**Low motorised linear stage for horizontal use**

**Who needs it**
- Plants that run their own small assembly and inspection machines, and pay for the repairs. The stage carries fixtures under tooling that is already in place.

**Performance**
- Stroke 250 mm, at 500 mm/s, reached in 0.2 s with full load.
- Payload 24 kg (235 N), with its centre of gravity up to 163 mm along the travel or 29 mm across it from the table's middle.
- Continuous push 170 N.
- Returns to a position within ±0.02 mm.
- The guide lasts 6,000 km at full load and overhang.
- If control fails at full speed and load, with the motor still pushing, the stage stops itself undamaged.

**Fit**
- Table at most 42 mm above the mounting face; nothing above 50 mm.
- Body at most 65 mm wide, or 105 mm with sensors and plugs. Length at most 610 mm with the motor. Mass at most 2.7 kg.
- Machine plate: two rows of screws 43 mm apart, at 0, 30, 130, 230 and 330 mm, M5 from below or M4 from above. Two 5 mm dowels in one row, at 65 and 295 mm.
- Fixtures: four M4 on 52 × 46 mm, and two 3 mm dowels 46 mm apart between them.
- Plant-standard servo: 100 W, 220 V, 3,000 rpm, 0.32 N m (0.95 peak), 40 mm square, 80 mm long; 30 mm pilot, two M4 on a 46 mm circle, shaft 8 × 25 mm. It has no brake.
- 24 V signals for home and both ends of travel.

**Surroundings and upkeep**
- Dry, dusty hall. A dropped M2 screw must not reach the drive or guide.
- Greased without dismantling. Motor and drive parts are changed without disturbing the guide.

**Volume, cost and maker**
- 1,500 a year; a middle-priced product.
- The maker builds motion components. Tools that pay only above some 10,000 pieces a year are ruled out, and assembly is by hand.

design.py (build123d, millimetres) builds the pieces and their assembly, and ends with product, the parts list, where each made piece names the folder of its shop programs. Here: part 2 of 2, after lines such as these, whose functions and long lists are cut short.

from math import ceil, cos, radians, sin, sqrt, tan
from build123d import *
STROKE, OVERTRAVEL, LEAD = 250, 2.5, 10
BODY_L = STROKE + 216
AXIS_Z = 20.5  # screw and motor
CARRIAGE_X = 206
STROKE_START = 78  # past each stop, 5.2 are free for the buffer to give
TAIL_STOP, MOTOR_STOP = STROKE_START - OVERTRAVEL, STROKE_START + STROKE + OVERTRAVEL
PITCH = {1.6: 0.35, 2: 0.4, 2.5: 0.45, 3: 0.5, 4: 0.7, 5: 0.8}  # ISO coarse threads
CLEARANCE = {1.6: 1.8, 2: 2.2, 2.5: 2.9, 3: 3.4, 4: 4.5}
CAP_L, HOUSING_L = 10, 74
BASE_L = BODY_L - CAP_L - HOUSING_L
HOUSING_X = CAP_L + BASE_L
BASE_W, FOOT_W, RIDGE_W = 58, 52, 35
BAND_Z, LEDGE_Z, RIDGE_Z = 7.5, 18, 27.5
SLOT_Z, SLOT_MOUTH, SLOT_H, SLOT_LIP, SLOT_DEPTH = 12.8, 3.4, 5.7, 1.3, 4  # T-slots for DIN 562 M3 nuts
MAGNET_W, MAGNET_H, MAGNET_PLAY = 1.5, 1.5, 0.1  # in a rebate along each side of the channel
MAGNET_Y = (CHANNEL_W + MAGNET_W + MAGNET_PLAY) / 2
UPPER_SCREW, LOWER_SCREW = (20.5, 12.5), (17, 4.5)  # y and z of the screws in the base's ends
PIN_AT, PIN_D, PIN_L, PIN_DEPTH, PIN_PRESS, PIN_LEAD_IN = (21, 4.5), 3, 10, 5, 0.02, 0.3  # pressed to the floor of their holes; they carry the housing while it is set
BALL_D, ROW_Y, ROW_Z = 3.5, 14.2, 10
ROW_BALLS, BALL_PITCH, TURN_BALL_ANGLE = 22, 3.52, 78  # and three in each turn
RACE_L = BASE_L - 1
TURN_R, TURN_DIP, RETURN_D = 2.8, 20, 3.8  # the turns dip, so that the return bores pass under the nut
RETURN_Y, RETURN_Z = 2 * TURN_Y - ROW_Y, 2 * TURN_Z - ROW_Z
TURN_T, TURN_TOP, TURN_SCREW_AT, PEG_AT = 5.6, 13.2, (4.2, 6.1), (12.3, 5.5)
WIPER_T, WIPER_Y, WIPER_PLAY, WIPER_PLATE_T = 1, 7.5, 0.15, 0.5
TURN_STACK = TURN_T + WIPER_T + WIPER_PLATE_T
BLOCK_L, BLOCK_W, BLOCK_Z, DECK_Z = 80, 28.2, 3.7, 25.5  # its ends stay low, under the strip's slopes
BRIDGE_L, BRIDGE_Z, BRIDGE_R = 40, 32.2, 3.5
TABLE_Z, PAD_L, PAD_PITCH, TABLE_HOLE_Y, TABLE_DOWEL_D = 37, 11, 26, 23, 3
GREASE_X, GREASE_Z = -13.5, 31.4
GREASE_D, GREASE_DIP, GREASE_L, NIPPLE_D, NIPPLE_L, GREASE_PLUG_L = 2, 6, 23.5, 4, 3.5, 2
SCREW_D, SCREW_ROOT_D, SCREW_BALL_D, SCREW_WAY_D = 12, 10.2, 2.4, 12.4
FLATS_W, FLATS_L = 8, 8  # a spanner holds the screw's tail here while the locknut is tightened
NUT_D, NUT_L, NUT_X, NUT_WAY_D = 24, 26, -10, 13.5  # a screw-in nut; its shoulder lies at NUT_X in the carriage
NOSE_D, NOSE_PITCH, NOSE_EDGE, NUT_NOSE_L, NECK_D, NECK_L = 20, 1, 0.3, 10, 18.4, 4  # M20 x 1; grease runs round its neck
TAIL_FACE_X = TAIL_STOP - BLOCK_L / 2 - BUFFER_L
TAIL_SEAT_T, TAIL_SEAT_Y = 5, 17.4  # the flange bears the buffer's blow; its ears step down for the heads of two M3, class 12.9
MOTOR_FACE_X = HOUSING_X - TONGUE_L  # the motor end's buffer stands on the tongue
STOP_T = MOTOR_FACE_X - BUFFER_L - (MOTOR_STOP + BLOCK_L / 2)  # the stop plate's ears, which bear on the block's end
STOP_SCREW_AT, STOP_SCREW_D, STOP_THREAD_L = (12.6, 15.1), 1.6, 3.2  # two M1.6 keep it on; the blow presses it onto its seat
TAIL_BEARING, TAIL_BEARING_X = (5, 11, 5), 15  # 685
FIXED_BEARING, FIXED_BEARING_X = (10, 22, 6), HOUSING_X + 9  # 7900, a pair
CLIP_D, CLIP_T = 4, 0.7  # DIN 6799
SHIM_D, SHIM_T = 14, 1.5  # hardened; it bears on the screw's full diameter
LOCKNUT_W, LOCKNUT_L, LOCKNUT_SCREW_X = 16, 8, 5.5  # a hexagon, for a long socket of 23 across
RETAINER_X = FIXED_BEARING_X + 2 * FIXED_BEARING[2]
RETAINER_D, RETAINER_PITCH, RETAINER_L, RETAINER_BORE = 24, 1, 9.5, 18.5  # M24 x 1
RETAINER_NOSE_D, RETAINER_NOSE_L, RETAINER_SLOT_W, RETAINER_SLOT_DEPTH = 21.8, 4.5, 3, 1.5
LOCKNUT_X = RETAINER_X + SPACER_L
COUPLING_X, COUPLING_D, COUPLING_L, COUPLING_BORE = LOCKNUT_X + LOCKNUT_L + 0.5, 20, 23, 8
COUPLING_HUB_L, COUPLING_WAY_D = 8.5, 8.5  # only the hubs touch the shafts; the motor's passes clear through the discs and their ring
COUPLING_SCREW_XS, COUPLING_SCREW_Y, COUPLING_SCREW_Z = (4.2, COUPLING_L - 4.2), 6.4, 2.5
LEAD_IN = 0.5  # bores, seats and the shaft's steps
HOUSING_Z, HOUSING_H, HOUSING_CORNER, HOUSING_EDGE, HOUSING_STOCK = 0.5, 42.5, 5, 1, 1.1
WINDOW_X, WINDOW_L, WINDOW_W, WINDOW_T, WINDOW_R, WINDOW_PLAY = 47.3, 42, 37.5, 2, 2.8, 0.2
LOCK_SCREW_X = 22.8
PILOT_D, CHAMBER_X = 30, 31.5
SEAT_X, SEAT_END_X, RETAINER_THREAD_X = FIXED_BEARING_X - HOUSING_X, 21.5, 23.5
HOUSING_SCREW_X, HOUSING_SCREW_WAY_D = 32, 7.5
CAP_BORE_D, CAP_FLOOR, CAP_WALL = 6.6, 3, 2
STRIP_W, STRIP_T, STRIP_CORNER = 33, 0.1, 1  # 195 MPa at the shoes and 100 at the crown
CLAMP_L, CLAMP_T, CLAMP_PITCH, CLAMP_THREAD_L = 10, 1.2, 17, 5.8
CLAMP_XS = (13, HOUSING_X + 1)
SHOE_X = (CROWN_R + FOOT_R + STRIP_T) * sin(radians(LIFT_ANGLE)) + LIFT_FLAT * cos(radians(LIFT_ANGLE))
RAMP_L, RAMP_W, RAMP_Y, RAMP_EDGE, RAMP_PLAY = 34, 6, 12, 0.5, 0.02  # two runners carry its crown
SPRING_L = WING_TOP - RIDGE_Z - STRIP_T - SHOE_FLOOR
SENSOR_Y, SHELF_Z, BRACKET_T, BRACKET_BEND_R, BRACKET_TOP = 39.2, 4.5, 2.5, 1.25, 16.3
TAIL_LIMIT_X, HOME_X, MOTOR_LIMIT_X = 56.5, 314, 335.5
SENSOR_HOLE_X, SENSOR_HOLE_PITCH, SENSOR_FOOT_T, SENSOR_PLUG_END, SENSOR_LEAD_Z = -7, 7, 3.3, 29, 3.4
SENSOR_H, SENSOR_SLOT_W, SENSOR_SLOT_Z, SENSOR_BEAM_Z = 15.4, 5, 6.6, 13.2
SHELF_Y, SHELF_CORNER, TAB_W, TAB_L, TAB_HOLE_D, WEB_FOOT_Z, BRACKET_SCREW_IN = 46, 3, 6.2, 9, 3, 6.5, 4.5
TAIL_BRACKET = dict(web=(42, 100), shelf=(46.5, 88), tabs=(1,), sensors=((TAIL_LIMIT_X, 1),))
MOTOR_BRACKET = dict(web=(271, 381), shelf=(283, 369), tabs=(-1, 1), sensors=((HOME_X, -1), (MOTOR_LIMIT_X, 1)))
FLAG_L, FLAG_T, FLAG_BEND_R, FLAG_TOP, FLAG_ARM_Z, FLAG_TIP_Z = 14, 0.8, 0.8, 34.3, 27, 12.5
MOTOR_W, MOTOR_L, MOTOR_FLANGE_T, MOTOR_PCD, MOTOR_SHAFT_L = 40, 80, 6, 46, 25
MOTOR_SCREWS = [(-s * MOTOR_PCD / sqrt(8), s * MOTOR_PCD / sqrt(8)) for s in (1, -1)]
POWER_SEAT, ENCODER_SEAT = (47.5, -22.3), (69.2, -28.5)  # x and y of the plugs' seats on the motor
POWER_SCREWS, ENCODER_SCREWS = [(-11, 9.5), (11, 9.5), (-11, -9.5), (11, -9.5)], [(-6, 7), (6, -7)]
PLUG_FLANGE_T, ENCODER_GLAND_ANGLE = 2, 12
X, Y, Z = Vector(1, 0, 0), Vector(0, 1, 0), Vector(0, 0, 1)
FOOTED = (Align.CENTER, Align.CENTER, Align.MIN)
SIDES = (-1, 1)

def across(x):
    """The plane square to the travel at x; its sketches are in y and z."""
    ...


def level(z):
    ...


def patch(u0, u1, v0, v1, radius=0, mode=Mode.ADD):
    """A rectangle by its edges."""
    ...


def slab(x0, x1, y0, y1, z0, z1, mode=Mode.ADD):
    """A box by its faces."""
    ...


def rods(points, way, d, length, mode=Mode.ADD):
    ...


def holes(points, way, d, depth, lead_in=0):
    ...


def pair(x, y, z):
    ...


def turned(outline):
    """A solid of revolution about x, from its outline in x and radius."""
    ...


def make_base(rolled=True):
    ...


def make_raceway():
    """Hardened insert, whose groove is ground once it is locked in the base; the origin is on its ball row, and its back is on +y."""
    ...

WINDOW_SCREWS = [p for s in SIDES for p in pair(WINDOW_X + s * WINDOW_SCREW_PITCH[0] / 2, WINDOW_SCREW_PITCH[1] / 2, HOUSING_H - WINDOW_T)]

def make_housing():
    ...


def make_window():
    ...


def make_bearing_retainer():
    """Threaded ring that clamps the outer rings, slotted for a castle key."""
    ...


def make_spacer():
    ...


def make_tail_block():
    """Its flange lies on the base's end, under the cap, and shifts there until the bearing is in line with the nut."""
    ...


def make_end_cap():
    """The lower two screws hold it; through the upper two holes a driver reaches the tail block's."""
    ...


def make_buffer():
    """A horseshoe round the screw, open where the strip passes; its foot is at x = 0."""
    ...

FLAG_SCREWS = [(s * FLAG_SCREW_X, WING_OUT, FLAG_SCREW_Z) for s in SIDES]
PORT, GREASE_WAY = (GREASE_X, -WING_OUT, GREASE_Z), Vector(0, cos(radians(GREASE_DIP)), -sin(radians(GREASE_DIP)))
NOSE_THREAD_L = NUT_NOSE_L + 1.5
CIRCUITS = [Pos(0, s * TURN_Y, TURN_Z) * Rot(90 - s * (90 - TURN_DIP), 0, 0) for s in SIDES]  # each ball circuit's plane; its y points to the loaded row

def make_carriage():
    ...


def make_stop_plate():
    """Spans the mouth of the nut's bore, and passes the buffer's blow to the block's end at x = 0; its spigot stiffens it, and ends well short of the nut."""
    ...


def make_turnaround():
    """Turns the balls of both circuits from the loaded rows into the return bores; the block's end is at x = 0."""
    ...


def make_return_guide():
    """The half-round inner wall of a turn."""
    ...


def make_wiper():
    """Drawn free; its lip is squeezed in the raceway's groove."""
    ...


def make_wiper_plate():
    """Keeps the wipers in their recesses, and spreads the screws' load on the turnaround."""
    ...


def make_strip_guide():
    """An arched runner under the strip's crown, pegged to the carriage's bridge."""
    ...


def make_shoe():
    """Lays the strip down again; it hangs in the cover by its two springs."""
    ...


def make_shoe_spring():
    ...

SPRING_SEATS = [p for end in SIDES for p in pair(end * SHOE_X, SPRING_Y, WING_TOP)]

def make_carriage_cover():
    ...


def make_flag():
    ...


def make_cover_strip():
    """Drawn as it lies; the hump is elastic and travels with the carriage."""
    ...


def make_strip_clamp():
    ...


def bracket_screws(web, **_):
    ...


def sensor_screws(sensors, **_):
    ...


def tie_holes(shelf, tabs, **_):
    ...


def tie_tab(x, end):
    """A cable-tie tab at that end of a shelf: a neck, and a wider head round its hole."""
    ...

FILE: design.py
def sensor_bracket(bracket):
    (web, shelf, tabs, _), back, t = bracket.values(), BASE_W / 2, BRACKET_T
    with BuildPart() as angle:
        with BuildSketch(across(shelf[0])) as section:
            Polygon((back, BRACKET_TOP), (back, SHELF_Z - t), (SHELF_Y, SHELF_Z - t), (SHELF_Y, SHELF_Z), (back + t, SHELF_Z), (back + t, BRACKET_TOP), align=None)
            fillet(section.vertices().sort_by_distance((back + t, SHELF_Z, 0))[0], BRACKET_BEND_R)
            fillet(section.vertices().sort_by_distance((back, SHELF_Z - t, 0))[0], BRACKET_BEND_R + t)
        extrude(amount=shelf[1] - shelf[0])
        with BuildSketch(Plane.XZ.offset(-back)):
            patch(*web, WEB_FOOT_Z, BRACKET_TOP, 1)
        extrude(amount=-t)
        with BuildSketch(level(SHELF_Z)):
            for end in tabs:
                tie_tab(shelf[end > 0], end)
        extrude(amount=-t)
        for end in set(SIDES) - set(tabs):
            fillet(angle.edges().filter_by(Axis.Z).sort_by_distance((shelf[end > 0], SHELF_Y, SHELF_Z))[0], SHELF_CORNER)
        holes(bracket_screws(**bracket), -Y, CLEARANCE[3], t)
        holes(sensor_screws(**bracket), -Z, 3, t)
        holes(tie_holes(**bracket), -Z, TAB_HOLE_D, t)
    return angle.part


def make_tail_sensor_bracket():
    return sensor_bracket(TAIL_BRACKET)


def make_motor_sensor_bracket():
    return sensor_bracket(MOTOR_BRACKET)


# ---- Bought units

SCREW_START, SCREW_END = TAIL_BEARING_X - 2, COUPLING_X + COUPLING_HUB_L
THREAD_START, THREAD_END = TAIL_FACE_X + 1.5, FIXED_BEARING_X - SHIM_T


def make_screw_shaft():
    """Rolled 1210 screw, grade C7, bought with its nut and with its ends machined."""
    journal, seat = TAIL_BEARING[0], FIXED_BEARING[0]
    steps = [(TAIL_BEARING_X - CLIP_T - 0.05, journal), (TAIL_BEARING_X, CLIP_D), (TAIL_BEARING_X + TAIL_BEARING[2], journal), (THREAD_START, 6.8),
             (THREAD_END, SCREW_D), (LOCKNUT_X + LOCKNUT_L, seat), (SCREW_END, COUPLING_BORE)]
    starts = [SCREW_START] + [x for x, _ in steps]
    track_r = (SCREW_ROOT_D + SCREW_BALL_D) / 2
    with BuildPart() as groove:
        with BuildLine():
            Helix(LEAD, LEAD, track_r)
        with BuildSketch(Plane.XZ), Locations((track_r, 0)):
            Circle(SCREW_BALL_D / 2)
        sweep(is_frenet=True)
    with BuildPart() as shaft:
        turned([(SCREW_START, 0), *[(x, d / 2) for start, (end, d) in zip(starts, steps) for x in (start, end)], (SCREW_END, 0)])
        rims = shaft.edges().filter_by(GeomType.CIRCLE)
        chamfer([rims.filter_by_position(Axis.X, x - 0.01, x + 0.01).sort_by(SortBy.RADIUS)[-1] for x in (SCREW_START, THREAD_START, LOCKNUT_X + LOCKNUT_L, SCREW_END)], LEAD_IN)
        with Locations(*[Plane((THREAD_START + k * LEAD, 0, 0), x_dir=Y + Z, z_dir=X) for k in range(-1, ceil((THREAD_END - THREAD_START) / LEAD))]):
            add(groove.part, mode=Mode.SUBTRACT)
        for s in SIDES:
            slab(THREAD_START, THREAD_START + FLATS_L, s * FLATS_W / 2, s * SCREW_D, -SCREW_D, SCREW_D, Mode.SUBTRACT)
    return shaft.part


def make_ball_nut():
    """Screw-in nut with end returns and wipers, slotted for a castle key; its shoulder bears at x = 0."""
    r, nose, neck, bore, e = NUT_D / 2 - 0.005, NOSE_D / 2, NECK_D / 2, SCREW_D / 2 + 0.03, LEAD_IN
    with BuildPart() as nut:
        turned([(-NUT_NOSE_L, bore), (NUT_L, bore), (NUT_L, r - e), (NUT_L - e, r), (e, r), (0, r - e), (0, neck), (-NECK_L, neck), (-NECK_L, nose),
                (e - NUT_NOSE_L, nose), (-NUT_NOSE_L, nose - e)])
        for s in SIDES:
            slab(NUT_L - 2, NUT_L, s * nose, s * NUT_D, -1.5, 1.5, Mode.SUBTRACT)
        holes([(-NECK_L / 2, 0, 0)], Z, GREASE_D, r)
    return nut.part


def bearing_ring(sizes, outer):
    """The inner or the outer ring of a ball bearing; the balls count with the outer."""
    bore, d, width = sizes
    land = 0.32 * (d - bore)
    with BuildPart() as ring:
        if outer:
            Cylinder(d / 2, width, align=FOOTED)
            holes([(0, 0, 0)], Z, bore + land + 0.06, width)
            holes([(0, 0, 0), (0, 0, width - 0.3)], Z, d - land, 0.3)
        else:
            Cylinder((bore + land) / 2, width, align=FOOTED)
            holes([(0, 0, 0)], Z, bore, width)
    return ring.part


def make_shim():
    with BuildPart() as shim:
        rods([(0, 0, 0)], X, SHIM_D, SHIM_T)
        holes([(0, 0, 0)], X, FIXED_BEARING[0] + 0.05, SHIM_T)
    return shim.part


def make_locknut():
    with BuildPart() as nut:
        bore, flat, e = FIXED_BEARING[0] / 2, LOCKNUT_W / 2, 0.8
        turned([(0, bore), (LOCKNUT_L, bore), (LOCKNUT_L, flat - 0.2), (LOCKNUT_L - e, flat + 1.4), (e, flat + 1.4), (0, flat - 0.2)])
        with BuildSketch(across(0)):
            RegularPolygon(LOCKNUT_W / 2, 6, major_radius=False)
        extrude(amount=LOCKNUT_L, mode=Mode.INTERSECT)
        holes([(LOCKNUT_SCREW_X, 0, 0)], Z, 3, LOCKNUT_W)
    return nut.part


def make_clip():
    with BuildPart() as clip:
        with BuildSketch():
            Circle(4.5)
            Circle(CLIP_D / 2, mode=Mode.SUBTRACT)
            patch(-5, 0, -1.67, 1.67, mode=Mode.SUBTRACT)
        extrude(amount=CLIP_T)
    return clip.part


def make_coupling():
    """Two slit clamping hubs, and two disc packs with a ring between them."""
    r, hub = COUPLING_D / 2, COUPLING_HUB_L
    with BuildPart() as coupling:
        waist = [(hub, r), (hub, r - 2.5), (hub + 0.8, r - 2.5), (hub + 0.8, r - 0.3), (hub + 1.3, r - 0.3), (hub + 1.3, r - 2.5), (hub + 2, r - 2.5), (hub + 2, r)]
        half = [(0, COUPLING_BORE / 2), (0, r - 0.4), (0.4, r), *waist]
        turned(half + [(COUPLING_L - x, radius) for x, radius in reversed(half)])
        holes([(hub, 0, 0)], X, COUPLING_WAY_D, COUPLING_L - 2 * hub)
        for x, start in zip(COUPLING_SCREW_XS, (0, COUPLING_L - hub)):
            slab(start, start + hub, 0, r, -0.5, 0.5, Mode.SUBTRACT)
            holes([(x, COUPLING_SCREW_Y, COUPLING_SCREW_Z)], Z, 4.8, r)
            holes([(x, COUPLING_SCREW_Y, 0)], Z, 2.7, r)
            holes([(x, COUPLING_SCREW_Y, 0)], -Z, 2.5, r)
    return coupling.part


def make_motor_case():
    """The origin is the middle of its flange face."""
    half, scallop, stator_l, cover_x = MOTOR_W / 2, 12.5, 61.5, 66
    with BuildPart() as motor:
        with BuildSketch(across(0)) as frame:
            Rectangle(MOTOR_W, MOTOR_W)
            chamfer(frame.vertices(), 1.8)
        extrude(amount=MOTOR_L)
        with BuildSketch(across(MOTOR_FLANGE_T)):  # scallops for its two screws
            for s in SIDES:
                patch(-s * scallop, -s * MOTOR_W, s * scallop, s * MOTOR_W, 3.5)
        extrude(amount=MOTOR_L, mode=Mode.SUBTRACT)
        for x in (stator_l, cover_x):  # seams of the end shield and the encoder cover
            with BuildSketch(across(x)):
                Rectangle(2 * MOTOR_W, 2 * MOTOR_W)
                offset(frame.sketch, -0.4, mode=Mode.SUBTRACT)
            extrude(amount=0.4, mode=Mode.SUBTRACT)
        slab(cover_x + 4, cover_x + 4.8, -7.5, 7.5, half - 1, half, Mode.SUBTRACT)
        for s in SIDES:
            slab(cover_x, cover_x + 4, s * 15, s * half, s * 15, s * half, Mode.SUBTRACT)
            slab(MOTOR_L - 2, MOTOR_L, s * 8, s * half, -half, half, Mode.SUBTRACT)
        rods([(MOTOR_L - 2, sy * 10.8, sz * 17.5) for sy in SIDES for sz in SIDES], X, 3.8, 2.6)
        rods([(0, 0, 0)], -X, PILOT_D - 0.02, 2.5)
        slab(POWER_SEAT[0] - 13.5, POWER_SEAT[0] + 13.5, POWER_SEAT[1], -15, -scallop, scallop + 0.2)
        slab(ENCODER_SEAT[0] - 6, ENCODER_SEAT[0] + 8, ENCODER_SEAT[1], -15, -9.5, 9.5)
        slab(ENCODER_SEAT[0] - 8, ENCODER_SEAT[0] + 8, ENCODER_SEAT[1], -26, -9.5, 9.5)
        for (x, y), screws in ((POWER_SEAT, POWER_SCREWS), (ENCODER_SEAT, ENCODER_SCREWS)):
            holes([(x + u, y, z) for u, z in screws], Y, 2, 5)
            slab(x - 3.5, x + 3.5, y, y + 4, -4, 4, Mode.SUBTRACT)  # keyed socket
            slab(x + 2, x + 3.5, y, y + 4, 2.5, 4)
        holes([(0, y, z) for y, z in MOTOR_SCREWS], X, CLEARANCE[4], MOTOR_FLANGE_T)
        holes([(-2.5, 0, 0)], X, COUPLING_BORE + 0.06, cover_x + 8)
        holes([(12, 0, 0)], X, 20.6, 42)
    return motor.part


def make_motor_rotor():
    r = COUPLING_BORE / 2
    with BuildPart() as rotor:
        turned([(-MOTOR_SHAFT_L, 0), (70, 0), (70, r), (53.95, r), (53.95, 10), (12.05, 10), (12.05, r), (0.5 - MOTOR_SHAFT_L, r), (-MOTOR_SHAFT_L, r - 0.5)])
    return rotor.part


def plug_foot(length, height, screws):
    """A motor plug's flange and keyed insert; the seat is at y = 0."""
    with BuildSketch(Plane.XZ) as flange:
        RectangleRounded(length, height, 2)
    extrude(flange.sketch, PLUG_FLANGE_T)
    slab(-3.4, 3.4, 0, 3.8, -3.9, 3.9)
    slab(1.9, 3.4, 0, 3.8, 2.4, 3.9, Mode.SUBTRACT)
    holes([(u, -PLUG_FLANGE_T, z) for u, z in screws], -Y, 4.4, 15)
    holes([(u, 0, z) for u, z in screws], -Y, CLEARANCE[2], PLUG_FLANGE_T)


POWER_OUTLET = Vector(-21, -6.5, 0)
ENCODER_WAY = Vector(-cos(radians(ENCODER_GLAND_ANGLE)), -sin(radians(ENCODER_GLAND_ANGLE)), 0)
ENCODER_ROOT = Vector(-6, -9.8, 0)
ENCODER_OUTLET = ENCODER_ROOT + ENCODER_WAY * 18.5


def make_power_plug():
    with BuildPart() as plug:
        with BuildSketch():
            Polygon((-14.5, -1), (-14.5, -13), (-2, -12), (10, -8), (10, -1), align=None)
        extrude(amount=9.7, both=True)
        chamfer([e for e in plug.edges() if e.center().Y < -9 and abs(e.center().Z) > 9 and e.center().X > -14], 2.5)
        rods([POWER_OUTLET], X, 6.5, 4)
        rods([POWER_OUTLET + X * 3], X, 8.4, 4)
        plug_foot(27, 24, POWER_SCREWS)
    return plug.part


def make_encoder_plug():
    with BuildPart() as plug:
        slab(-7, 5, -15, -1, -9, 9)
        chamfer([e for e in plug.edges() if e.center().Y < -14.9 and e.center().X > -6.9], 2.5)
        with BuildSketch(Plane(ENCODER_ROOT + ENCODER_WAY * 4, z_dir=ENCODER_WAY)):
            RegularPolygon(6.2, 6)
        extrude(amount=9)
        rods([ENCODER_ROOT], ENCODER_WAY, 9.5, 16)
        rods([ENCODER_ROOT], ENCODER_WAY, 7.5, 18.5)
        plug_foot(16, 19, ENCODER_SCREWS)
    return plug.part

def make_sensor():
    """Close-mounting slot sensor; the origin is under its beam, its pins point to +x."""
    with BuildPart() as sensor:
        with BuildSketch() as foot:
            patch(-10.5, 8, -6.7, 6.7)
            fillet(foot.vertices().group_by(Axis.X)[0], 2.5)
        extrude(amount=SENSOR_FOOT_T)
        slab(-3.3, 3.3, -6.7, 6.7, 0, SENSOR_H)
        slab(-3.3, 3.3, -SENSOR_SLOT_W / 2, SENSOR_SLOT_W / 2, SENSOR_SLOT_Z, SENSOR_H, Mode.SUBTRACT)
        slab(3.3, 8, -6.7, 6.7, 0, 6.6)
        slab(8, 14, -4.5, 4.5, 2.4, 4.4)
        slab(8, 14, 1, 2.5, 4.4, 5.2)  # key
        holes(pair(SENSOR_HOLE_X, SENSOR_HOLE_PITCH / 2, 0), Z, CLEARANCE[3], SENSOR_FOOT_T)
    return sensor.part


def make_sensor_plug():
    with BuildPart() as plug:
        slab(8, SENSOR_PLUG_END, -6.7, 6.7, 0.2, 6.6)
        slab(8, 14.5, -4.48, 4.48, 2.42, 4.38, Mode.SUBTRACT)
        slab(8, 14.5, 0.9, 2.6, 4, 5.3, Mode.SUBTRACT)
    return plug.part


HARNESS_X, HARNESS_Y, LEAD_D = 440, 32.5, 2.6


def make_harness_plug():
    with BuildPart() as plug:
        slab(0, 18, -5.5, 5.5, 0, 7)
        slab(10, 18, -4.5, 4.5, 1, 6, Mode.SUBTRACT)
        slab(10, 18, 2, 3, 1, 2)  # key
    return plug.part


def make_magnet_strip():
    with BuildPart() as magnet:
        slab(0, BASE_L, -MAGNET_W / 2, MAGNET_W / 2, -MAGNET_H, 0)
    return magnet.part


def make_ball():
    with BuildPart() as ball:
        Sphere(BALL_D / 2)
    return ball.part


def make_dowel():
    with BuildPart() as dowel:
        Cylinder(PIN_D / 2, PIN_L, align=FOOTED)
        chamfer(dowel.edges().filter_by(GeomType.CIRCLE), 0.3)
    return dowel.part


def make_slot_nut():
    with BuildPart() as nut:
        Box(5.5, 5.5, 1.8, align=FOOTED)
        Hole(1.5)
    return nut.part


def make_grease_nipple():
    """Flush funnel type."""
    with BuildPart() as nipple:
        rods([(0, 0, 0)], -Z, NIPPLE_D, NIPPLE_L)
        holes([(0, 0, 0)], -Z, 1.2, NIPPLE_L, lead_in=0.9)
    return nipple.part


HEADS = {  # across, high, key
    "ISO4762": {1.6: (3, 1.6, 1.5), 2: (3.8, 2, 1.5), 2.5: (4.5, 2.5, 2), 3: (5.5, 3, 2.5), 4: (7, 4, 3)},
    "ISO7380": {2.5: (4.7, 1.4, 1.5), 3: (5.7, 1.65, 2), 4: (7.6, 2.2, 2.5)},
    "ISO4026": {2: (2, 0, 0.9), 3: (3, 0, 1.5)},
}


def make_screw(standard, size, length):
    d, high, key = HEADS[standard][size]
    r, tip = size / 2, 0.12 * size
    head = {
        "ISO4762": [(r, 0), (d / 2, 0), (d / 2, 0.9 * high), (d / 2 - 0.1 * high, high)],
        "ISO7380": [(r, 0), (d / 2, 0), (d / 2, 0.15 * high)],
        "ISO4026": [(r, 0)],
    }[standard]
    with BuildPart() as screw:
        with BuildSketch(Plane.XZ):
            with BuildLine():
                Polyline((0, high), (0, -length), (r - tip, -length), (r, tip - length), *head)
                crown = (0.65 * key, high) if standard == "ISO7380" else head[-1]
                if standard == "ISO7380":
                    RadiusArc(head[-1], crown, -0.6 * d)
                Line(crown, (0, high))
            make_face()
        revolve(axis=Axis.Z)
        with BuildSketch(level(high)):
            RegularPolygon(key / 2, 6, major_radius=False)
        extrude(amount=-0.55 * key, mode=Mode.SUBTRACT)
    return screw.part


# ---- Places


def heads(points, way, shift=0, frame=Location()):
    """Places of screws whose heads look along way, and bear shift beyond the points."""
    return [frame * Location(Plane(Vector(p) + way * shift, z_dir=way)) for p in points]


def on_axis(x):
    return Pos(x, 0, AXIS_Z)


LYING = Rot(0, 90, 0)
BASE, HOUSING, CARRIAGE, MOTOR = Pos(CAP_L, 0, 0), Pos(HOUSING_X, 0, 0), Pos(CARRIAGE_X, 0, 0), on_axis(BODY_L)
ENDS = [CARRIAGE * Rot(0, 0, angle) for angle in (0, 180)]  # the motor end, the tail end
BLOCK_ENDS = [end * Pos(BLOCK_L / 2, 0, 0) for end in ENDS]
TURNS = [end * circuit for end in BLOCK_ENDS for circuit in CIRCUITS]
TURN_BALLS = [turn * Rot(0, 0, k * TURN_BALL_ANGLE) * Pos(TURN_R, 0, 0) for turn in TURNS for k in (0, -1, 1)]
ROW_BALL_PLACES = [CARRIAGE * circuit * Pos(0, s * TURN_R, 0) * p for circuit in CIRCUITS for s in SIDES for p in GridLocations(BALL_PITCH, 0, ROW_BALLS, 1)]
BRACKETS = (TAIL_BRACKET, MOTOR_BRACKET)
SENSORS = [Pos(x, SENSOR_Y, SHELF_Z) * Rot(0, 0, 90 - 90 * way) for bracket in BRACKETS for x, way in bracket["sensors"]]
BRACKET_SCREWS = [p for bracket in BRACKETS for p in bracket_screws(**bracket)]
POWER_PLUG, ENCODER_PLUG = MOTOR * Pos(*POWER_SEAT, 0), MOTOR * Pos(*ENCODER_SEAT, 0)

if __name__ == "__main__":
    raceway, magnet, ball, buffer, clamp = make_raceway(), make_magnet_strip(), make_ball(), make_buffer(), make_strip_clamp()
    turnaround, return_guide, wiper, wiper_plate, strip_guide = make_turnaround(), make_return_guide(), make_wiper(), make_wiper_plate(), make_strip_guide()
    shoe, spring, sensor, sensor_plug, slot_nut, dowel = make_shoe(), make_shoe_spring(), make_sensor(), make_sensor_plug(), make_slot_nut(), make_dowel()
    fixed_inner, fixed_outer = bearing_ring(FIXED_BEARING, False), bearing_ring(FIXED_BEARING, True)
    FASTENERS = {
        "Housing screw": ("ISO4762", 4, 40), "Tail screw": ("ISO4762", 3, 12), "Cap screw": ("ISO4762", 3, 8), "Clamp screw": ("ISO7380", 4, 6),
        "Window screw": ("ISO4762", 2, 6), "Retainer set screw": ("ISO4026", 3, 6), "Locknut set screw": ("ISO4026", 3, 3),
        "Coupling screw": ("ISO4762", 2.5, 8), "Motor screw": ("ISO4762", 4, 12), "Plug screw": ("ISO4762", 2, 6),
        "Turnaround screw": ("ISO4762", 2, 12), "Grease plug": ("ISO4026", 2, GREASE_PLUG_L), "Stop plate screw": ("ISO4762", STOP_SCREW_D, 5),
        "Flag screw": ("ISO7380", 2.5, 5), "Bracket screw": ("ISO7380", 3, 6), "Sensor screw": ("ISO7380", 3, 6),
    }
    screw = {name: make_screw(*sizes) for name, sizes in FASTENERS.items()}
    assembly = Compound(children=[
        BASE * make_base(),  # Base-1
        *[BASE * Pos((BASE_L - RACE_L) / 2, s * ROW_Y, ROW_Z) * Rot(90 - 90 * s, 0, 0) * raceway for s in SIDES],  # Raceway
        *[BASE * Pos(0, s * MAGNET_Y, RIDGE_Z) * magnet for s in SIDES],  # Magnet strip
        HOUSING * make_housing(),  # Housing-1
        *[p * dowel for p in heads(pair(0, *PIN_AT), X, -PIN_DEPTH, HOUSING)],  # Dowel
        *[p * screw["Housing screw"] for p in heads(pair(HOUSING_SCREW_X, *UPPER_SCREW), X, 0, HOUSING)],  # Housing screw
        BASE * make_tail_block(),  # Tail block-1
        *[p * screw["Tail screw"] for p in heads(pair(CAP_L, *UPPER_SCREW), -X, TAIL_SEAT_T)],  # Tail screw
        on_axis(TAIL_FACE_X) * buffer,  # Buffer-1
        on_axis(MOTOR_FACE_X) * Rot(0, 0, 180) * buffer,  # Buffer-2
        Location() * make_end_cap(),  # End cap-1
        *[p * screw["Cap screw"] for p in heads(pair(CAP_L, *LOWER_SCREW), -X, CAP_FLOOR)],  # Cap screw
        on_axis(0) * make_screw_shaft(),  # Screw shaft-1
        on_axis(TAIL_BEARING_X) * LYING * bearing_ring(TAIL_BEARING, False),  # Tail bearing inner-1
        on_axis(TAIL_BEARING_X) * LYING * bearing_ring(TAIL_BEARING, True),  # Tail bearing outer-1
        on_axis(TAIL_BEARING_X - CLIP_T) * LYING * Rot(0, 0, 180) * make_clip(),  # Clip-1
        on_axis(FIXED_BEARING_X - SHIM_T) * make_shim(),  # Shim-1
        *[on_axis(FIXED_BEARING_X + k * FIXED_BEARING[2]) * LYING * fixed_inner for k in range(2)],  # Fixed bearing inner
        *[on_axis(FIXED_BEARING_X + k * FIXED_BEARING[2]) * LYING * fixed_outer for k in range(2)],  # Fixed bearing outer
        on_axis(RETAINER_X) * make_bearing_retainer(),  # Bearing retainer-1
        HOUSING * Pos(LOCK_SCREW_X, 0, AXIS_Z + RETAINER_NOSE_D / 2 + FASTENERS["Retainer set screw"][2]) * screw["Retainer set screw"],  # Retainer set screw-1
        on_axis(RETAINER_X) * make_spacer(),  # Spacer-1
        on_axis(LOCKNUT_X) * make_locknut(),  # Locknut-1
        on_axis(LOCKNUT_X + LOCKNUT_SCREW_X) * Pos(0, 0, LOCKNUT_W / 2) * screw["Locknut set screw"],  # Locknut set screw-1
        on_axis(COUPLING_X) * make_coupling(),  # Coupling-1
        *[on_axis(COUPLING_X + x) * Pos(0, COUPLING_SCREW_Y, COUPLING_SCREW_Z) * screw["Coupling screw"] for x in COUPLING_SCREW_XS],  # Coupling screw
        MOTOR * make_motor_case(),  # Motor case-1
        MOTOR * make_motor_rotor(),  # Motor rotor-1
        *[p * screw["Motor screw"] for p in heads([(0, y, z) for y, z in MOTOR_SCREWS], X, MOTOR_FLANGE_T, MOTOR)],  # Motor screw
        POWER_PLUG * make_power_plug(),  # Power plug-1
        ENCODER_PLUG * make_encoder_plug(),  # Encoder plug-1
        *[p * screw["Plug screw"] for p in heads([(u, 0, z) for u, z in POWER_SCREWS], -Y, PLUG_FLANGE_T, POWER_PLUG)],  # Plug screw
        *[p * screw["Plug screw"] for p in heads([(u, 0, z) for u, z in ENCODER_SCREWS], -Y, PLUG_FLANGE_T, ENCODER_PLUG)],  # Plug screw
        HOUSING * Pos(WINDOW_X, 0, HOUSING_H - WINDOW_T) * make_window(),  # Window-1
        *[p * screw["Window screw"] for p in heads(WINDOW_SCREWS, Z, WINDOW_T, HOUSING)],  # Window screw
        CARRIAGE * make_carriage(),  # Carriage-1
        on_axis(CARRIAGE_X + NUT_X) * make_ball_nut(),  # Ball nut-1
        BLOCK_ENDS[0] * make_stop_plate(),  # Stop plate-1
        *[p * screw["Stop plate screw"] for p in heads(pair(0, *STOP_SCREW_AT), X, STOP_T, BLOCK_ENDS[0])],  # Stop plate screw
        *[end * turnaround for end in BLOCK_ENDS],  # Turnaround
        *[p * return_guide for p in TURNS],  # Return guide
        *[end * Pos(TURN_T + WIPER_T / 2, 0, 0) * Rot(0, 0, angle) * wiper for end in BLOCK_ENDS for angle in (0, 180)],  # Wiper
        *[end * Pos(TURN_T + WIPER_T, 0, 0) * wiper_plate for end in BLOCK_ENDS],  # Wiper plate
        *[p * screw["Turnaround screw"] for end in BLOCK_ENDS for p in heads(pair(0, *TURN_SCREW_AT), X, TURN_STACK, end)],  # Turnaround screw
        *[p * ball for p in TURN_BALLS + ROW_BALL_PLACES],  # Guide ball
        CARRIAGE * Pos(PORT) * Rot(90, 0, 0) * make_grease_nipple(),  # Grease nipple-1
        *[p * screw["Grease plug"] for p in heads(pair(GREASE_X, RETURN_Y, BLOCK_Z), -Z, 0, CARRIAGE)],  # Grease plug
        *[CARRIAGE * Pos(p) * strip_guide for p in pair(0, RAMP_Y, BRIDGE_Z)],  # Strip guide
        CARRIAGE * make_cover_strip(),  # Cover strip-1
        *[Pos(x, 0, RIDGE_Z + STRIP_T) * clamp for x in CLAMP_XS],  # Strip clamp
        *[p * screw["Clamp screw"] for x in CLAMP_XS for p in heads(pair(x, CLAMP_PITCH / 2, RIDGE_Z), Z, STRIP_T + CLAMP_T)],  # Clamp screw
        *[end * Pos(SHOE_X, 0, RIDGE_Z + STRIP_T) * shoe for end in ENDS],  # Shoe
        *[p * spring for p in heads(SPRING_SEATS, Z, -SPRING_L, CARRIAGE)],  # Shoe spring
        CARRIAGE * make_carriage_cover(),  # Carriage cover-1
        CARRIAGE * make_flag(),  # Flag-1
        *[p * screw["Flag screw"] for p in heads(FLAG_SCREWS, Y, FLAG_T, CARRIAGE)],  # Flag screw
        Location() * make_tail_sensor_bracket(),  # Tail sensor bracket-1
        Location() * make_motor_sensor_bracket(),  # Motor sensor bracket-1
        *[p * slot_nut for p in heads(BRACKET_SCREWS, -Y, BRACKET_T + SLOT_LIP)],  # Slot nut
        *[p * screw["Bracket screw"] for p in heads(BRACKET_SCREWS, Y)],  # Bracket screw
        *[p * sensor for p in SENSORS],  # Sensor
        *[p * sensor_plug for p in SENSORS],  # Sensor plug
        *[p * screw["Sensor screw"] for bracket in BRACKETS for p in heads(sensor_screws(**bracket), Z, SENSOR_FOOT_T)],  # Sensor screw
        Pos(HARNESS_X, HARNESS_Y, 0) * make_harness_plug(),  # Harness plug-1
    ])

    def copies(name, first, last=None):
        """Copies 1 to first, or first to last."""
        return [f"{name}-{k}" for k in (range(first, last + 1) if last else range(1, first + 1))]

    def put(what, way, travel):
        return {"put": what, "from": list(way), "travel": travel}

    def thread(d, pitch, start, end, male=False):
        return {"male": male, "d": d, "pitch": pitch, "from": list(start), "to": list(end)}

    def made(folder, material, finish, **more):
        return {"folder": folder, "material": material, "finish": finish, **more}

    def bought(name, material, finish, **more):
        return {"bought": name, "material": material, "finish": finish, **more}

    BALLS = len(TURN_BALLS + ROW_BALL_PLACES)
    SERVO = "AC servo motor 100 W 220 V 0.9 A, 40 frame, 0.32 N m, 3000 rpm, with 17-bit encoder"
    BALL_SCREW = "ball screw 1210 C7, with machined ends and a screw-in nut 24 x 36, nose M20 x 1"
    ANGULAR = "angular contact bearing 7900, 10 x 22 x 6, matched for preload"
    BLACK = ("Motor screw", "Plug screw", "Cap screw", "Sensor screw", "Bracket screw", "Retainer set screw", "Housing screw", "Coupling screw", "Tail screw")  # high-tensile steel

    def turn_group(k, way):
        """A turnaround with its six balls and two return guides, which lie in stiff grease."""
        balls = copies("Guide ball", 6 * k - 5, 6 * k)
        return {"group": f"turn {k}", "steps": [{"put": [f"Turnaround-{k}"]}, put(balls[::3], -way, 8), put(balls[1::3] + balls[2::3], -way, 8),
                                                put(copies("Return guide", 2 * k - 1, 2 * k), -way, 5)]}

    def close_end(k, way, travel):
        both = (2 * k - 1, 2 * k)
        return [put(what, way, travel) for what in ([f"@turn {k}"], copies("Wiper", *both), [f"Wiper plate-{k}"], copies("Turnaround screw", *both))]

    lead_z, floor_z = SHELF_Z + SENSOR_LEAD_Z, LEAD_D / 2 + 0.1
    power, encoder = (POWER_PLUG * Pos(POWER_OUTLET)).position, (ENCODER_PLUG * Pos(ENCODER_OUTLET)).position

    def cable(d, *through):
        return {"d": d, "finish": "black rubber", "through": [["frame", list(p), list(way)] for p, way in through]}

    product = {
        "name": "Flat ball screw stage, 250 mm stroke",
        "yearly": 1500,
        "pieces": {
            "Base": made("base", "aluminium 6063-T6", "#54565a anodised aluminium", set=True),
            "Raceway": made("raceway", "bearing steel 100Cr6", "steel"),
            "Housing": made("housing", "aluminium A356", "#4e545a paint", threads=[thread(RETAINER_D, RETAINER_PITCH, (CHAMBER_X, 0, AXIS_Z), (RETAINER_THREAD_X, 0, AXIS_Z))]),
            "Window": made("window", "PC", "#59636a clear"),
            "Bearing retainer": made("bearing_retainer", "steel C45", "blackened steel", threads=[thread(RETAINER_D, RETAINER_PITCH, (RETAINER_NOSE_L, 0, 0), (RETAINER_L, 0, 0), True)]),
            "Spacer": made("spacer", "steel C45", "steel"),
            "Tail block": made("tail_block", "steel 42CrMo4+QT", "blackened steel"),
            "End cap": made("end_cap", "ABS", "#3f454a plastic"),
            "Buffer": made("buffer", "TPU", "#d9a441 plastic"),
            "Carriage": made("carriage", "case-hardening steel 16MnCr5", "steel", threads=[thread(NOSE_D, NOSE_PITCH, (NUT_X, 0, AXIS_Z), (NUT_X - NOSE_THREAD_L, 0, AXIS_Z))]),
            "Stop plate": made("stop_plate", "steel C45", "blackened steel"),
            "Turnaround": made("turnaround", "acetal (POM)", "black plastic"),
            "Return guide": made("return_guide", "acetal (POM)", "white plastic"),
            "Wiper": made("wiper", "rubber NBR", "black rubber"),
            "Wiper plate": made("wiper_plate", "stainless steel 304", "stainless steel"),
            "Strip guide": made("strip_guide", "acetal (POM)", "white plastic"),
            "Shoe": made("shoe", "acetal (POM)", "black plastic"),
            "Shoe spring": made("shoe_spring", "stainless steel 304", "stainless steel"),
            "Carriage cover": made("carriage_cover", "ABS", "#8a949d plastic"),
            "Flag": made("flag", "stainless steel 304", "stainless steel"),
            "Cover strip": made("cover_strip", "stainless spring steel 301", "stainless steel", flexible=True),
            "Strip clamp": made("strip_clamp", "stainless steel 304", "stainless steel"),
            "Tail sensor bracket": made("tail_sensor_bracket", "steel DC01", "blackened steel"),
            "Motor sensor bracket": made("motor_sensor_bracket", "steel DC01", "blackened steel"),
            "Motor case": bought(SERVO, "aluminium", "#232325 paint", grams=380, threads=[
                thread(2, PITCH[2], (x + u, y, z), (x + u, y + 5, z)) for (x, y), places in ((POWER_SEAT, POWER_SCREWS), (ENCODER_SEAT, ENCODER_SCREWS)) for u, z in places]),
            "Motor rotor": bought(SERVO, "steel", "steel", grams=110),
            "Power plug": bought("servo power plug with lead, 4 poles (U, V, W, earth), 250 V 3 A", "PBT-GF30", "#1e1e20 plastic", grams=12),
            "Encoder plug": bought("servo encoder plug with shielded lead, 9 poles, 5 V", "PBT-GF30", "#1e1e20 plastic", grams=10),
            "Screw shaft": bought(BALL_SCREW, "steel", "steel", grams=335, threads=[thread(FIXED_BEARING[0], 1, (LOCKNUT_X + LOCKNUT_L, 0, 0), (LOCKNUT_X - 2, 0, 0), True)]),
            "Ball nut": bought(BALL_SCREW, "steel", "steel", grams=80, threads=[thread(NOSE_D, NOSE_PITCH, (-NECK_L, 0, 0), (-NUT_NOSE_L, 0, 0), True)]),
            "Fixed bearing inner": bought(ANGULAR, "steel", "steel", grams=3),
            "Fixed bearing outer": bought(ANGULAR, "steel", "steel", grams=6),
            "Tail bearing inner": {"bought": "BEARING 685"},
            "Tail bearing outer": {"bought": "BEARING 685"},
            "Clip": {"bought": "DIN6799 4"},
            "Shim": bought("hardened and ground shim ring 10 x 14 x 1.5", "steel", "steel"),
            "Locknut": bought("bearing locknut M10 x 1, hexagon 16, with set screw hole", "steel", "blackened steel", threads=[
                thread(FIXED_BEARING[0], 1, (0, 0, 0), (LOCKNUT_L, 0, 0)), thread(3, PITCH[3], (LOCKNUT_SCREW_X, 0, LOCKNUT_W / 2), (LOCKNUT_SCREW_X, 0, FIXED_BEARING[0] / 2))]),
            "Coupling": bought("clamping disc coupling 20 x 23, bores 8 x 8, 8.5 clear between the hubs, 1 N m rated, 2 N m peak", "aluminium", "aluminium", grams=16, threads=[
                thread(2.5, PITCH[2.5], (x, COUPLING_SCREW_Y, -0.5), (x, COUPLING_SCREW_Y, -7)) for x in COUPLING_SCREW_XS]),
            "Guide ball": {"bought": f"BALL {BALL_D}"},
            "Dowel": {"bought": "ISO2338 3x10"},
            "Magnet strip": bought("flexible magnet strip 1.5 x 1.5, cut to length", "ferrite", "#2b2624 plastic", grams=3),
            "Grease nipple": bought("flush grease nipple M4", "steel", "blackened steel", threads=[thread(NIPPLE_D, PITCH[NIPPLE_D], (0, 0, 0), (0, 0, -NIPPLE_L), True)]),
            "Slot nut": bought("square nut DIN 562 M3", "steel", "zinc steel", threads=[thread(3, PITCH[3], (0, 0, 0), (0, 0, 1.8))]),
            "Sensor": bought("slot photo sensor, 5 mm slot, NPN, 5 to 24 V 35 mA, 100 mA output", "PBT-GF30", "#202022 plastic", grams=3),
            "Sensor plug": bought("keyed sensor plug with lead, 4 poles, 24 V", "PBT-GF30", "#2a2a2c plastic", grams=3),
            "Harness plug": bought("keyed connector for the sensor leads, 9 poles, 24 V 1 A", "PA6", "black plastic", grams=3),
            **{name: {"bought": f"{standard} M{size}x{length}", "finish": "blackened steel" if name in BLACK else "stainless steel"} for name, (standard, size, length) in FASTENERS.items()},
        },
        # The balls circulate, the shoes float on their springs, and each bearing's balls count with its outer ring
        "bodies": {
            "frame": ["Base-1"],
            "carriage": ["Carriage-1", "Ball nut-1", "Stop plate-1", "Carriage cover-1", "Flag-1", "Grease nipple-1", *copies("Guide ball", BALLS),
                         *[c for name in ("Return guide", "Wiper", "Turnaround screw", "Shoe spring") for c in copies(name, 4)],
                         *[c for name in ("Turnaround", "Wiper plate", "Grease plug", "Strip guide", "Shoe", "Flag screw", "Stop plate screw") for c in copies(name, 2)]],
            "screw": ["Screw shaft-1", "Tail bearing inner-1", "Clip-1", "Shim-1", *copies("Fixed bearing inner", 2), "Spacer-1", "Locknut-1", "Locknut set screw-1",
                      "Coupling-1", *copies("Coupling screw", 2), "Motor rotor-1"],
        },
        # The ball nut, the screws on the carriage and both set screws go in with medium threadlocker, which is not listed
        "joins": [
            *[["Base-1", c, "stake"] for c in copies("Raceway", 2)],  # rolled lips
            *[[c, "Base-1", "press"] for c in copies("Dowel", 2)],
            *[[c, "Base-1", "glue"] for c in copies("Magnet strip", 2)],
            ["Buffer-1", "Tail block-1", "press"], ["Buffer-2", "Housing-1", "press"],
            *[[c, "Carriage-1", "press"] for c in copies("Strip guide", 2)],
            *[[c, seat, "press"] for c, shoe_copy in zip(copies("Shoe spring", 4), ("Shoe-2", "Shoe-2", "Shoe-1", "Shoe-1")) for seat in ("Carriage cover-1", shoe_copy)],
            ["Coupling-1", "Screw shaft-1", "clamp"], ["Coupling-1", "Motor rotor-1", "clamp"],
            ["Carriage cover-1", "Carriage-1", "snap"],
            *[[c, "Carriage-1", "glue"] for c in copies("Grease plug", 2)],  # thread sealant
            *[[plug, body, "press"] for plug, body in zip(copies("Sensor plug", 3), copies("Sensor", 3))],  # held by their contact springs, and pulled off by hand
        ],
        "joints": [
            {"name": "travel", "type": "slide", "on": "frame", "moves": "carriage", "at": [CARRIAGE_X, 0, ROW_Z], "axis": [1, 0, 0], "range": [TAIL_STOP - CARRIAGE_X, MOTOR_STOP - CARRIAGE_X]},
            {"name": "screw", "type": "hinge", "on": "frame", "moves": "screw", "at": [FIXED_BEARING_X, 0, AXIS_Z], "axis": [1, 0, 0]},
        ],
        # The motor turns the screw and the screw drives the travel; couple, drive and work are written from the travel's side
        "couples": [{"follows": "screw", "drive": "travel", "ratio": -360 / LEAD, "between": ["Screw shaft-1", "Ball nut-1"], "unit": True}],
        # The controller slows the carriage within its stroke. The limit sensors switch 0.5 beyond each end, and their brackets slide to set this; the buffers stand 2 further on.
        # In a runaway with 24 kg at 500 mm/s (3.6 J), and the motor still pushing at its 505 N peak, the buffer stops it in 3.84 of its 5.2; with the motor off, in 3.1.
        "stops": [{"joint": "travel", "at": TAIL_STOP - CARRIAGE_X, "between": ["Carriage-1", "Buffer-1"]},
                  {"joint": "travel", "at": MOTOR_STOP - CARRIAGE_X, "between": ["Stop plate-1", "Buffer-2"]}],
        # The strip is flat when free, and its hump travels with the carriage. Only guides and shoes touch it: it clears the steel by 0.3 and the cover's roof by 0.35.
        "bends": [["Cover strip-1", c] for c in copies("Strip guide", 2) + copies("Shoe", 2)],
        # 0.32 N m rated and 0.95 peak at 3000 rpm, through a 10 mm lead at 85%
        "drives": [{"joint": "travel", "by": ["Motor case-1", "Motor rotor-1"], "rated": 170, "peak": 505, "speed": 500, "brake": False}],
        "tools": [{"on": "Carriage-1", "at": [CARRIAGE_X, 0, TABLE_Z], "payload_kg": 24}],

        # The servo drive and the controller stand in a cabinet, behind its breaker and fuses, with the stop button, which cuts the drive's torque.
        # The machine that the stage is built into guards the carriage's way. The motor's case is earthed by its lead; all else is at 24 V or less.
        # Motor rail: 3 x 220 V from the drive, 0.9 A rated and 2.7 A peak, with earth: the power lead (4 x 0.5 mm2) to Power plug-1.
        # Encoder rail: 5 V, 0.2 A from the drive, with serial data back: the shielded lead to Encoder plug-1.
        # Sensor rail: 24 V, 0.2 A from the controller, by Harness plug-1: one lead (plus, 0 V, output) each to Sensor plug-1 (tail limit),
        # Sensor plug-2 (home) and Sensor plug-3 (motor-end limit). The limits conduct while lit, so a broken lead stops the travel.
        # The motor's leads run on to the cabinet, and ties through the brackets' tabs relieve the sensors' leads; neither is drawn
        "cables": [
            cable(4.5, (power, -X), (power + Vector(-13, -13, 0), -Y)),
            cable(4.3, (encoder, ENCODER_WAY), (encoder + ENCODER_WAY * 12, ENCODER_WAY), (encoder + Vector(-23, -15, 0), -Y)),
            cable(LEAD_D, ((TAIL_LIMIT_X + SENSOR_PLUG_END, SENSOR_Y - 2, lead_z), X), ((115, 28, floor_z), X), ((400, 28, floor_z), X), ((HARNESS_X, HARNESS_Y - 3, 3), X)),
            cable(LEAD_D, ((HOME_X - SENSOR_PLUG_END, SENSOR_Y + 4, lead_z), -X), ((274, SENSOR_Y + 4, 6), -X), ((266, 35.4, 5), -Y), ((274, 27.5, 4.4), X), ((400, 27.5, 4.4), X), ((HARNESS_X, HARNESS_Y, 4.5), X)),
            cable(LEAD_D, ((MOTOR_LIMIT_X + SENSOR_PLUG_END, SENSOR_Y - 2, lead_z), X), ((395, 34, floor_z), X), ((HARNESS_X, HARNESS_Y + 3, 3), X)),
        ],
        "order": [
            {"put": ["Base-1"]},
            {"put": ["Raceway-1"], "path": [[0, 5, 0], [0, 0, 30]]},
            {"put": ["Raceway-2"], "path": [[0, -5, 0], [0, 0, 30]]},
            # The lips are rolled, and both grooves are then ground in one holding, with the base on its underside
            put(copies("Magnet strip", 2), Z, 10),
            put(copies("Dowel", 2), X, 15),
            turn_group(1, X), turn_group(2, -X),
            {"group": "carriage", "steps": [
                {"put": ["Carriage-1"]},
                put(copies("Grease plug", 2), -Z, 10), put(["Grease nipple-1"], -Y, 10), put(copies("Strip guide", 2), Z, 10),
                *close_end(1, X, 15),
            ]},
            # The carriage goes in empty and is filled at the base's tail end, so no ball ever lies in an open groove
            put(["@carriage"], -X, CARRIAGE_X + BLOCK_L),
            *[put(copies("Guide ball", len(TURN_BALLS) + 1, BALLS)[k::ROW_BALLS], -X, CARRIAGE_X + BLOCK_L / 2) for k in reversed(range(ROW_BALLS))],
            *close_end(2, -X, CARRIAGE_X),
            put(["Screw shaft-1", "Ball nut-1"], X, BASE_L + CAP_L),
            # The stop plate goes over the shaft, and is screwed on with the carriage at the base's open motor end
            put(["Stop plate-1"], X, SCREW_END - CARRIAGE_X), put(copies("Stop plate screw", 2), X, HOUSING_X - CARRIAGE_X),
            {"group": "housing", "steps": [{"put": ["Housing-1"]}, put(["Buffer-2"], -X, 10)]},
            put(["@housing"], X, 110),
            put(["Shim-1"], X, 75),
            *[put([f"Fixed bearing inner-{k}", f"Fixed bearing outer-{k}"], X, 75) for k in (1, 2)],
            put(["Bearing retainer-1"], X, 60), put(["Retainer set screw-1"], Z, 15),
            put(["Spacer-1"], X, 60), put(["Locknut-1"], X, 50), put(["Locknut set screw-1"], Z, 25),
            # The nut is the datum of the screw's line: the housing is tightened with the carriage at the motor end, the tail block with it at the tail
            put(copies("Housing screw", 2), X, 90),
            put(["Tail bearing inner-1", "Tail bearing outer-1"], -X, 12), put(["Clip-1"], Z, 15),
            {"group": "tail", "steps": [{"put": ["Tail block-1"]}, put(["Buffer-1"], X, 10)]},
            put(["@tail"], -X, 40), put(copies("Tail screw", 2), -X, 20),
            put(copies("Slot nut", 4), -X, BASE_L),
            put(["End cap-1"], -X, 15), put(copies("Cap screw", 2), -X, 20),
            put(["Cover strip-1"], Z, 25), put(["Strip clamp-2"], Z, 20), put(copies("Clamp screw", 3, 4), Z, 20),
            {"group": "cover", "steps": [{"put": ["Carriage cover-1"]}, put(copies("Shoe spring", 4), -Z, 15), put(copies("Shoe", 2), -Z, 15)]},
            put(["@cover"], Z, 20),
            put(["Strip clamp-1"], Z, 20), put(copies("Clamp screw", 2), Z, 20),  # after one stroke has settled the strip
            put(["Coupling-1"], X, 45), put(["Motor case-1", "Motor rotor-1"], X, 35), put(copies("Motor screw", 2), X, MOTOR_L + 10),
            put(copies("Coupling screw", 2), Z, 30),  # they come in the hubs, and are only tightened here
            put(["Window-1"], Z, 10), put(copies("Window screw", 4), Z, 12),
            put(["Power plug-1"], -Y, 20), put(copies("Plug screw", 4), -Y, 25),
            put(["Encoder plug-1"], -Y, 20), put(copies("Plug screw", 5, 6), -Y, 25),
            put(["Flag-1"], Y, 15), put(copies("Flag screw", 2), Y, 20),
            put(["Tail sensor bracket-1", "Motor sensor bracket-1"], Y, 15), put(copies("Bracket screw", 4), Y, 25),
            put(copies("Sensor", 3), Y, 25), put(copies("Sensor screw", 6), Z, 25),
            {"put": ["Sensor plug-1", "Sensor plug-3"], "path": [[6.5, 0, 0], [0, 0, 20]]},
            {"put": ["Sensor plug-2"], "path": [[-6.5, 0, 0], [0, 0, 20]]},
            put(["Harness plug-1"], Y, 15),
        ],
        "show": [
            {"move": {"travel": STROKE_START + STROKE - CARRIAGE_X}, "seconds": 1.2},
            {"move": {"travel": STROKE_START - CARRIAGE_X}, "seconds": 2},
            {"move": {"travel": 60}, "seconds": 1.6},
            {"move": {"travel": 0}, "seconds": 1},
        ],
        "carries": [{"on": ["Carriage-1"], "newtons": 235}],
        "stands": False,
        "mounted": ["Base-1"],
        "spec": {"grams": 2490, "volts": 220, "watts": 100,
                 "loads": [{"on": "Carriage-1", "newtons": 235, "way": [0, 0, -1], "at": [CARRIAGE_X + x, y, TABLE_Z]} for x, y in ((163, 0), (0, 29))],
                 "work": [{"drive": "travel", "by": "motor", "out": "travel", "travel": STROKE, "newtons": 170, "rated": 170}]},
    }
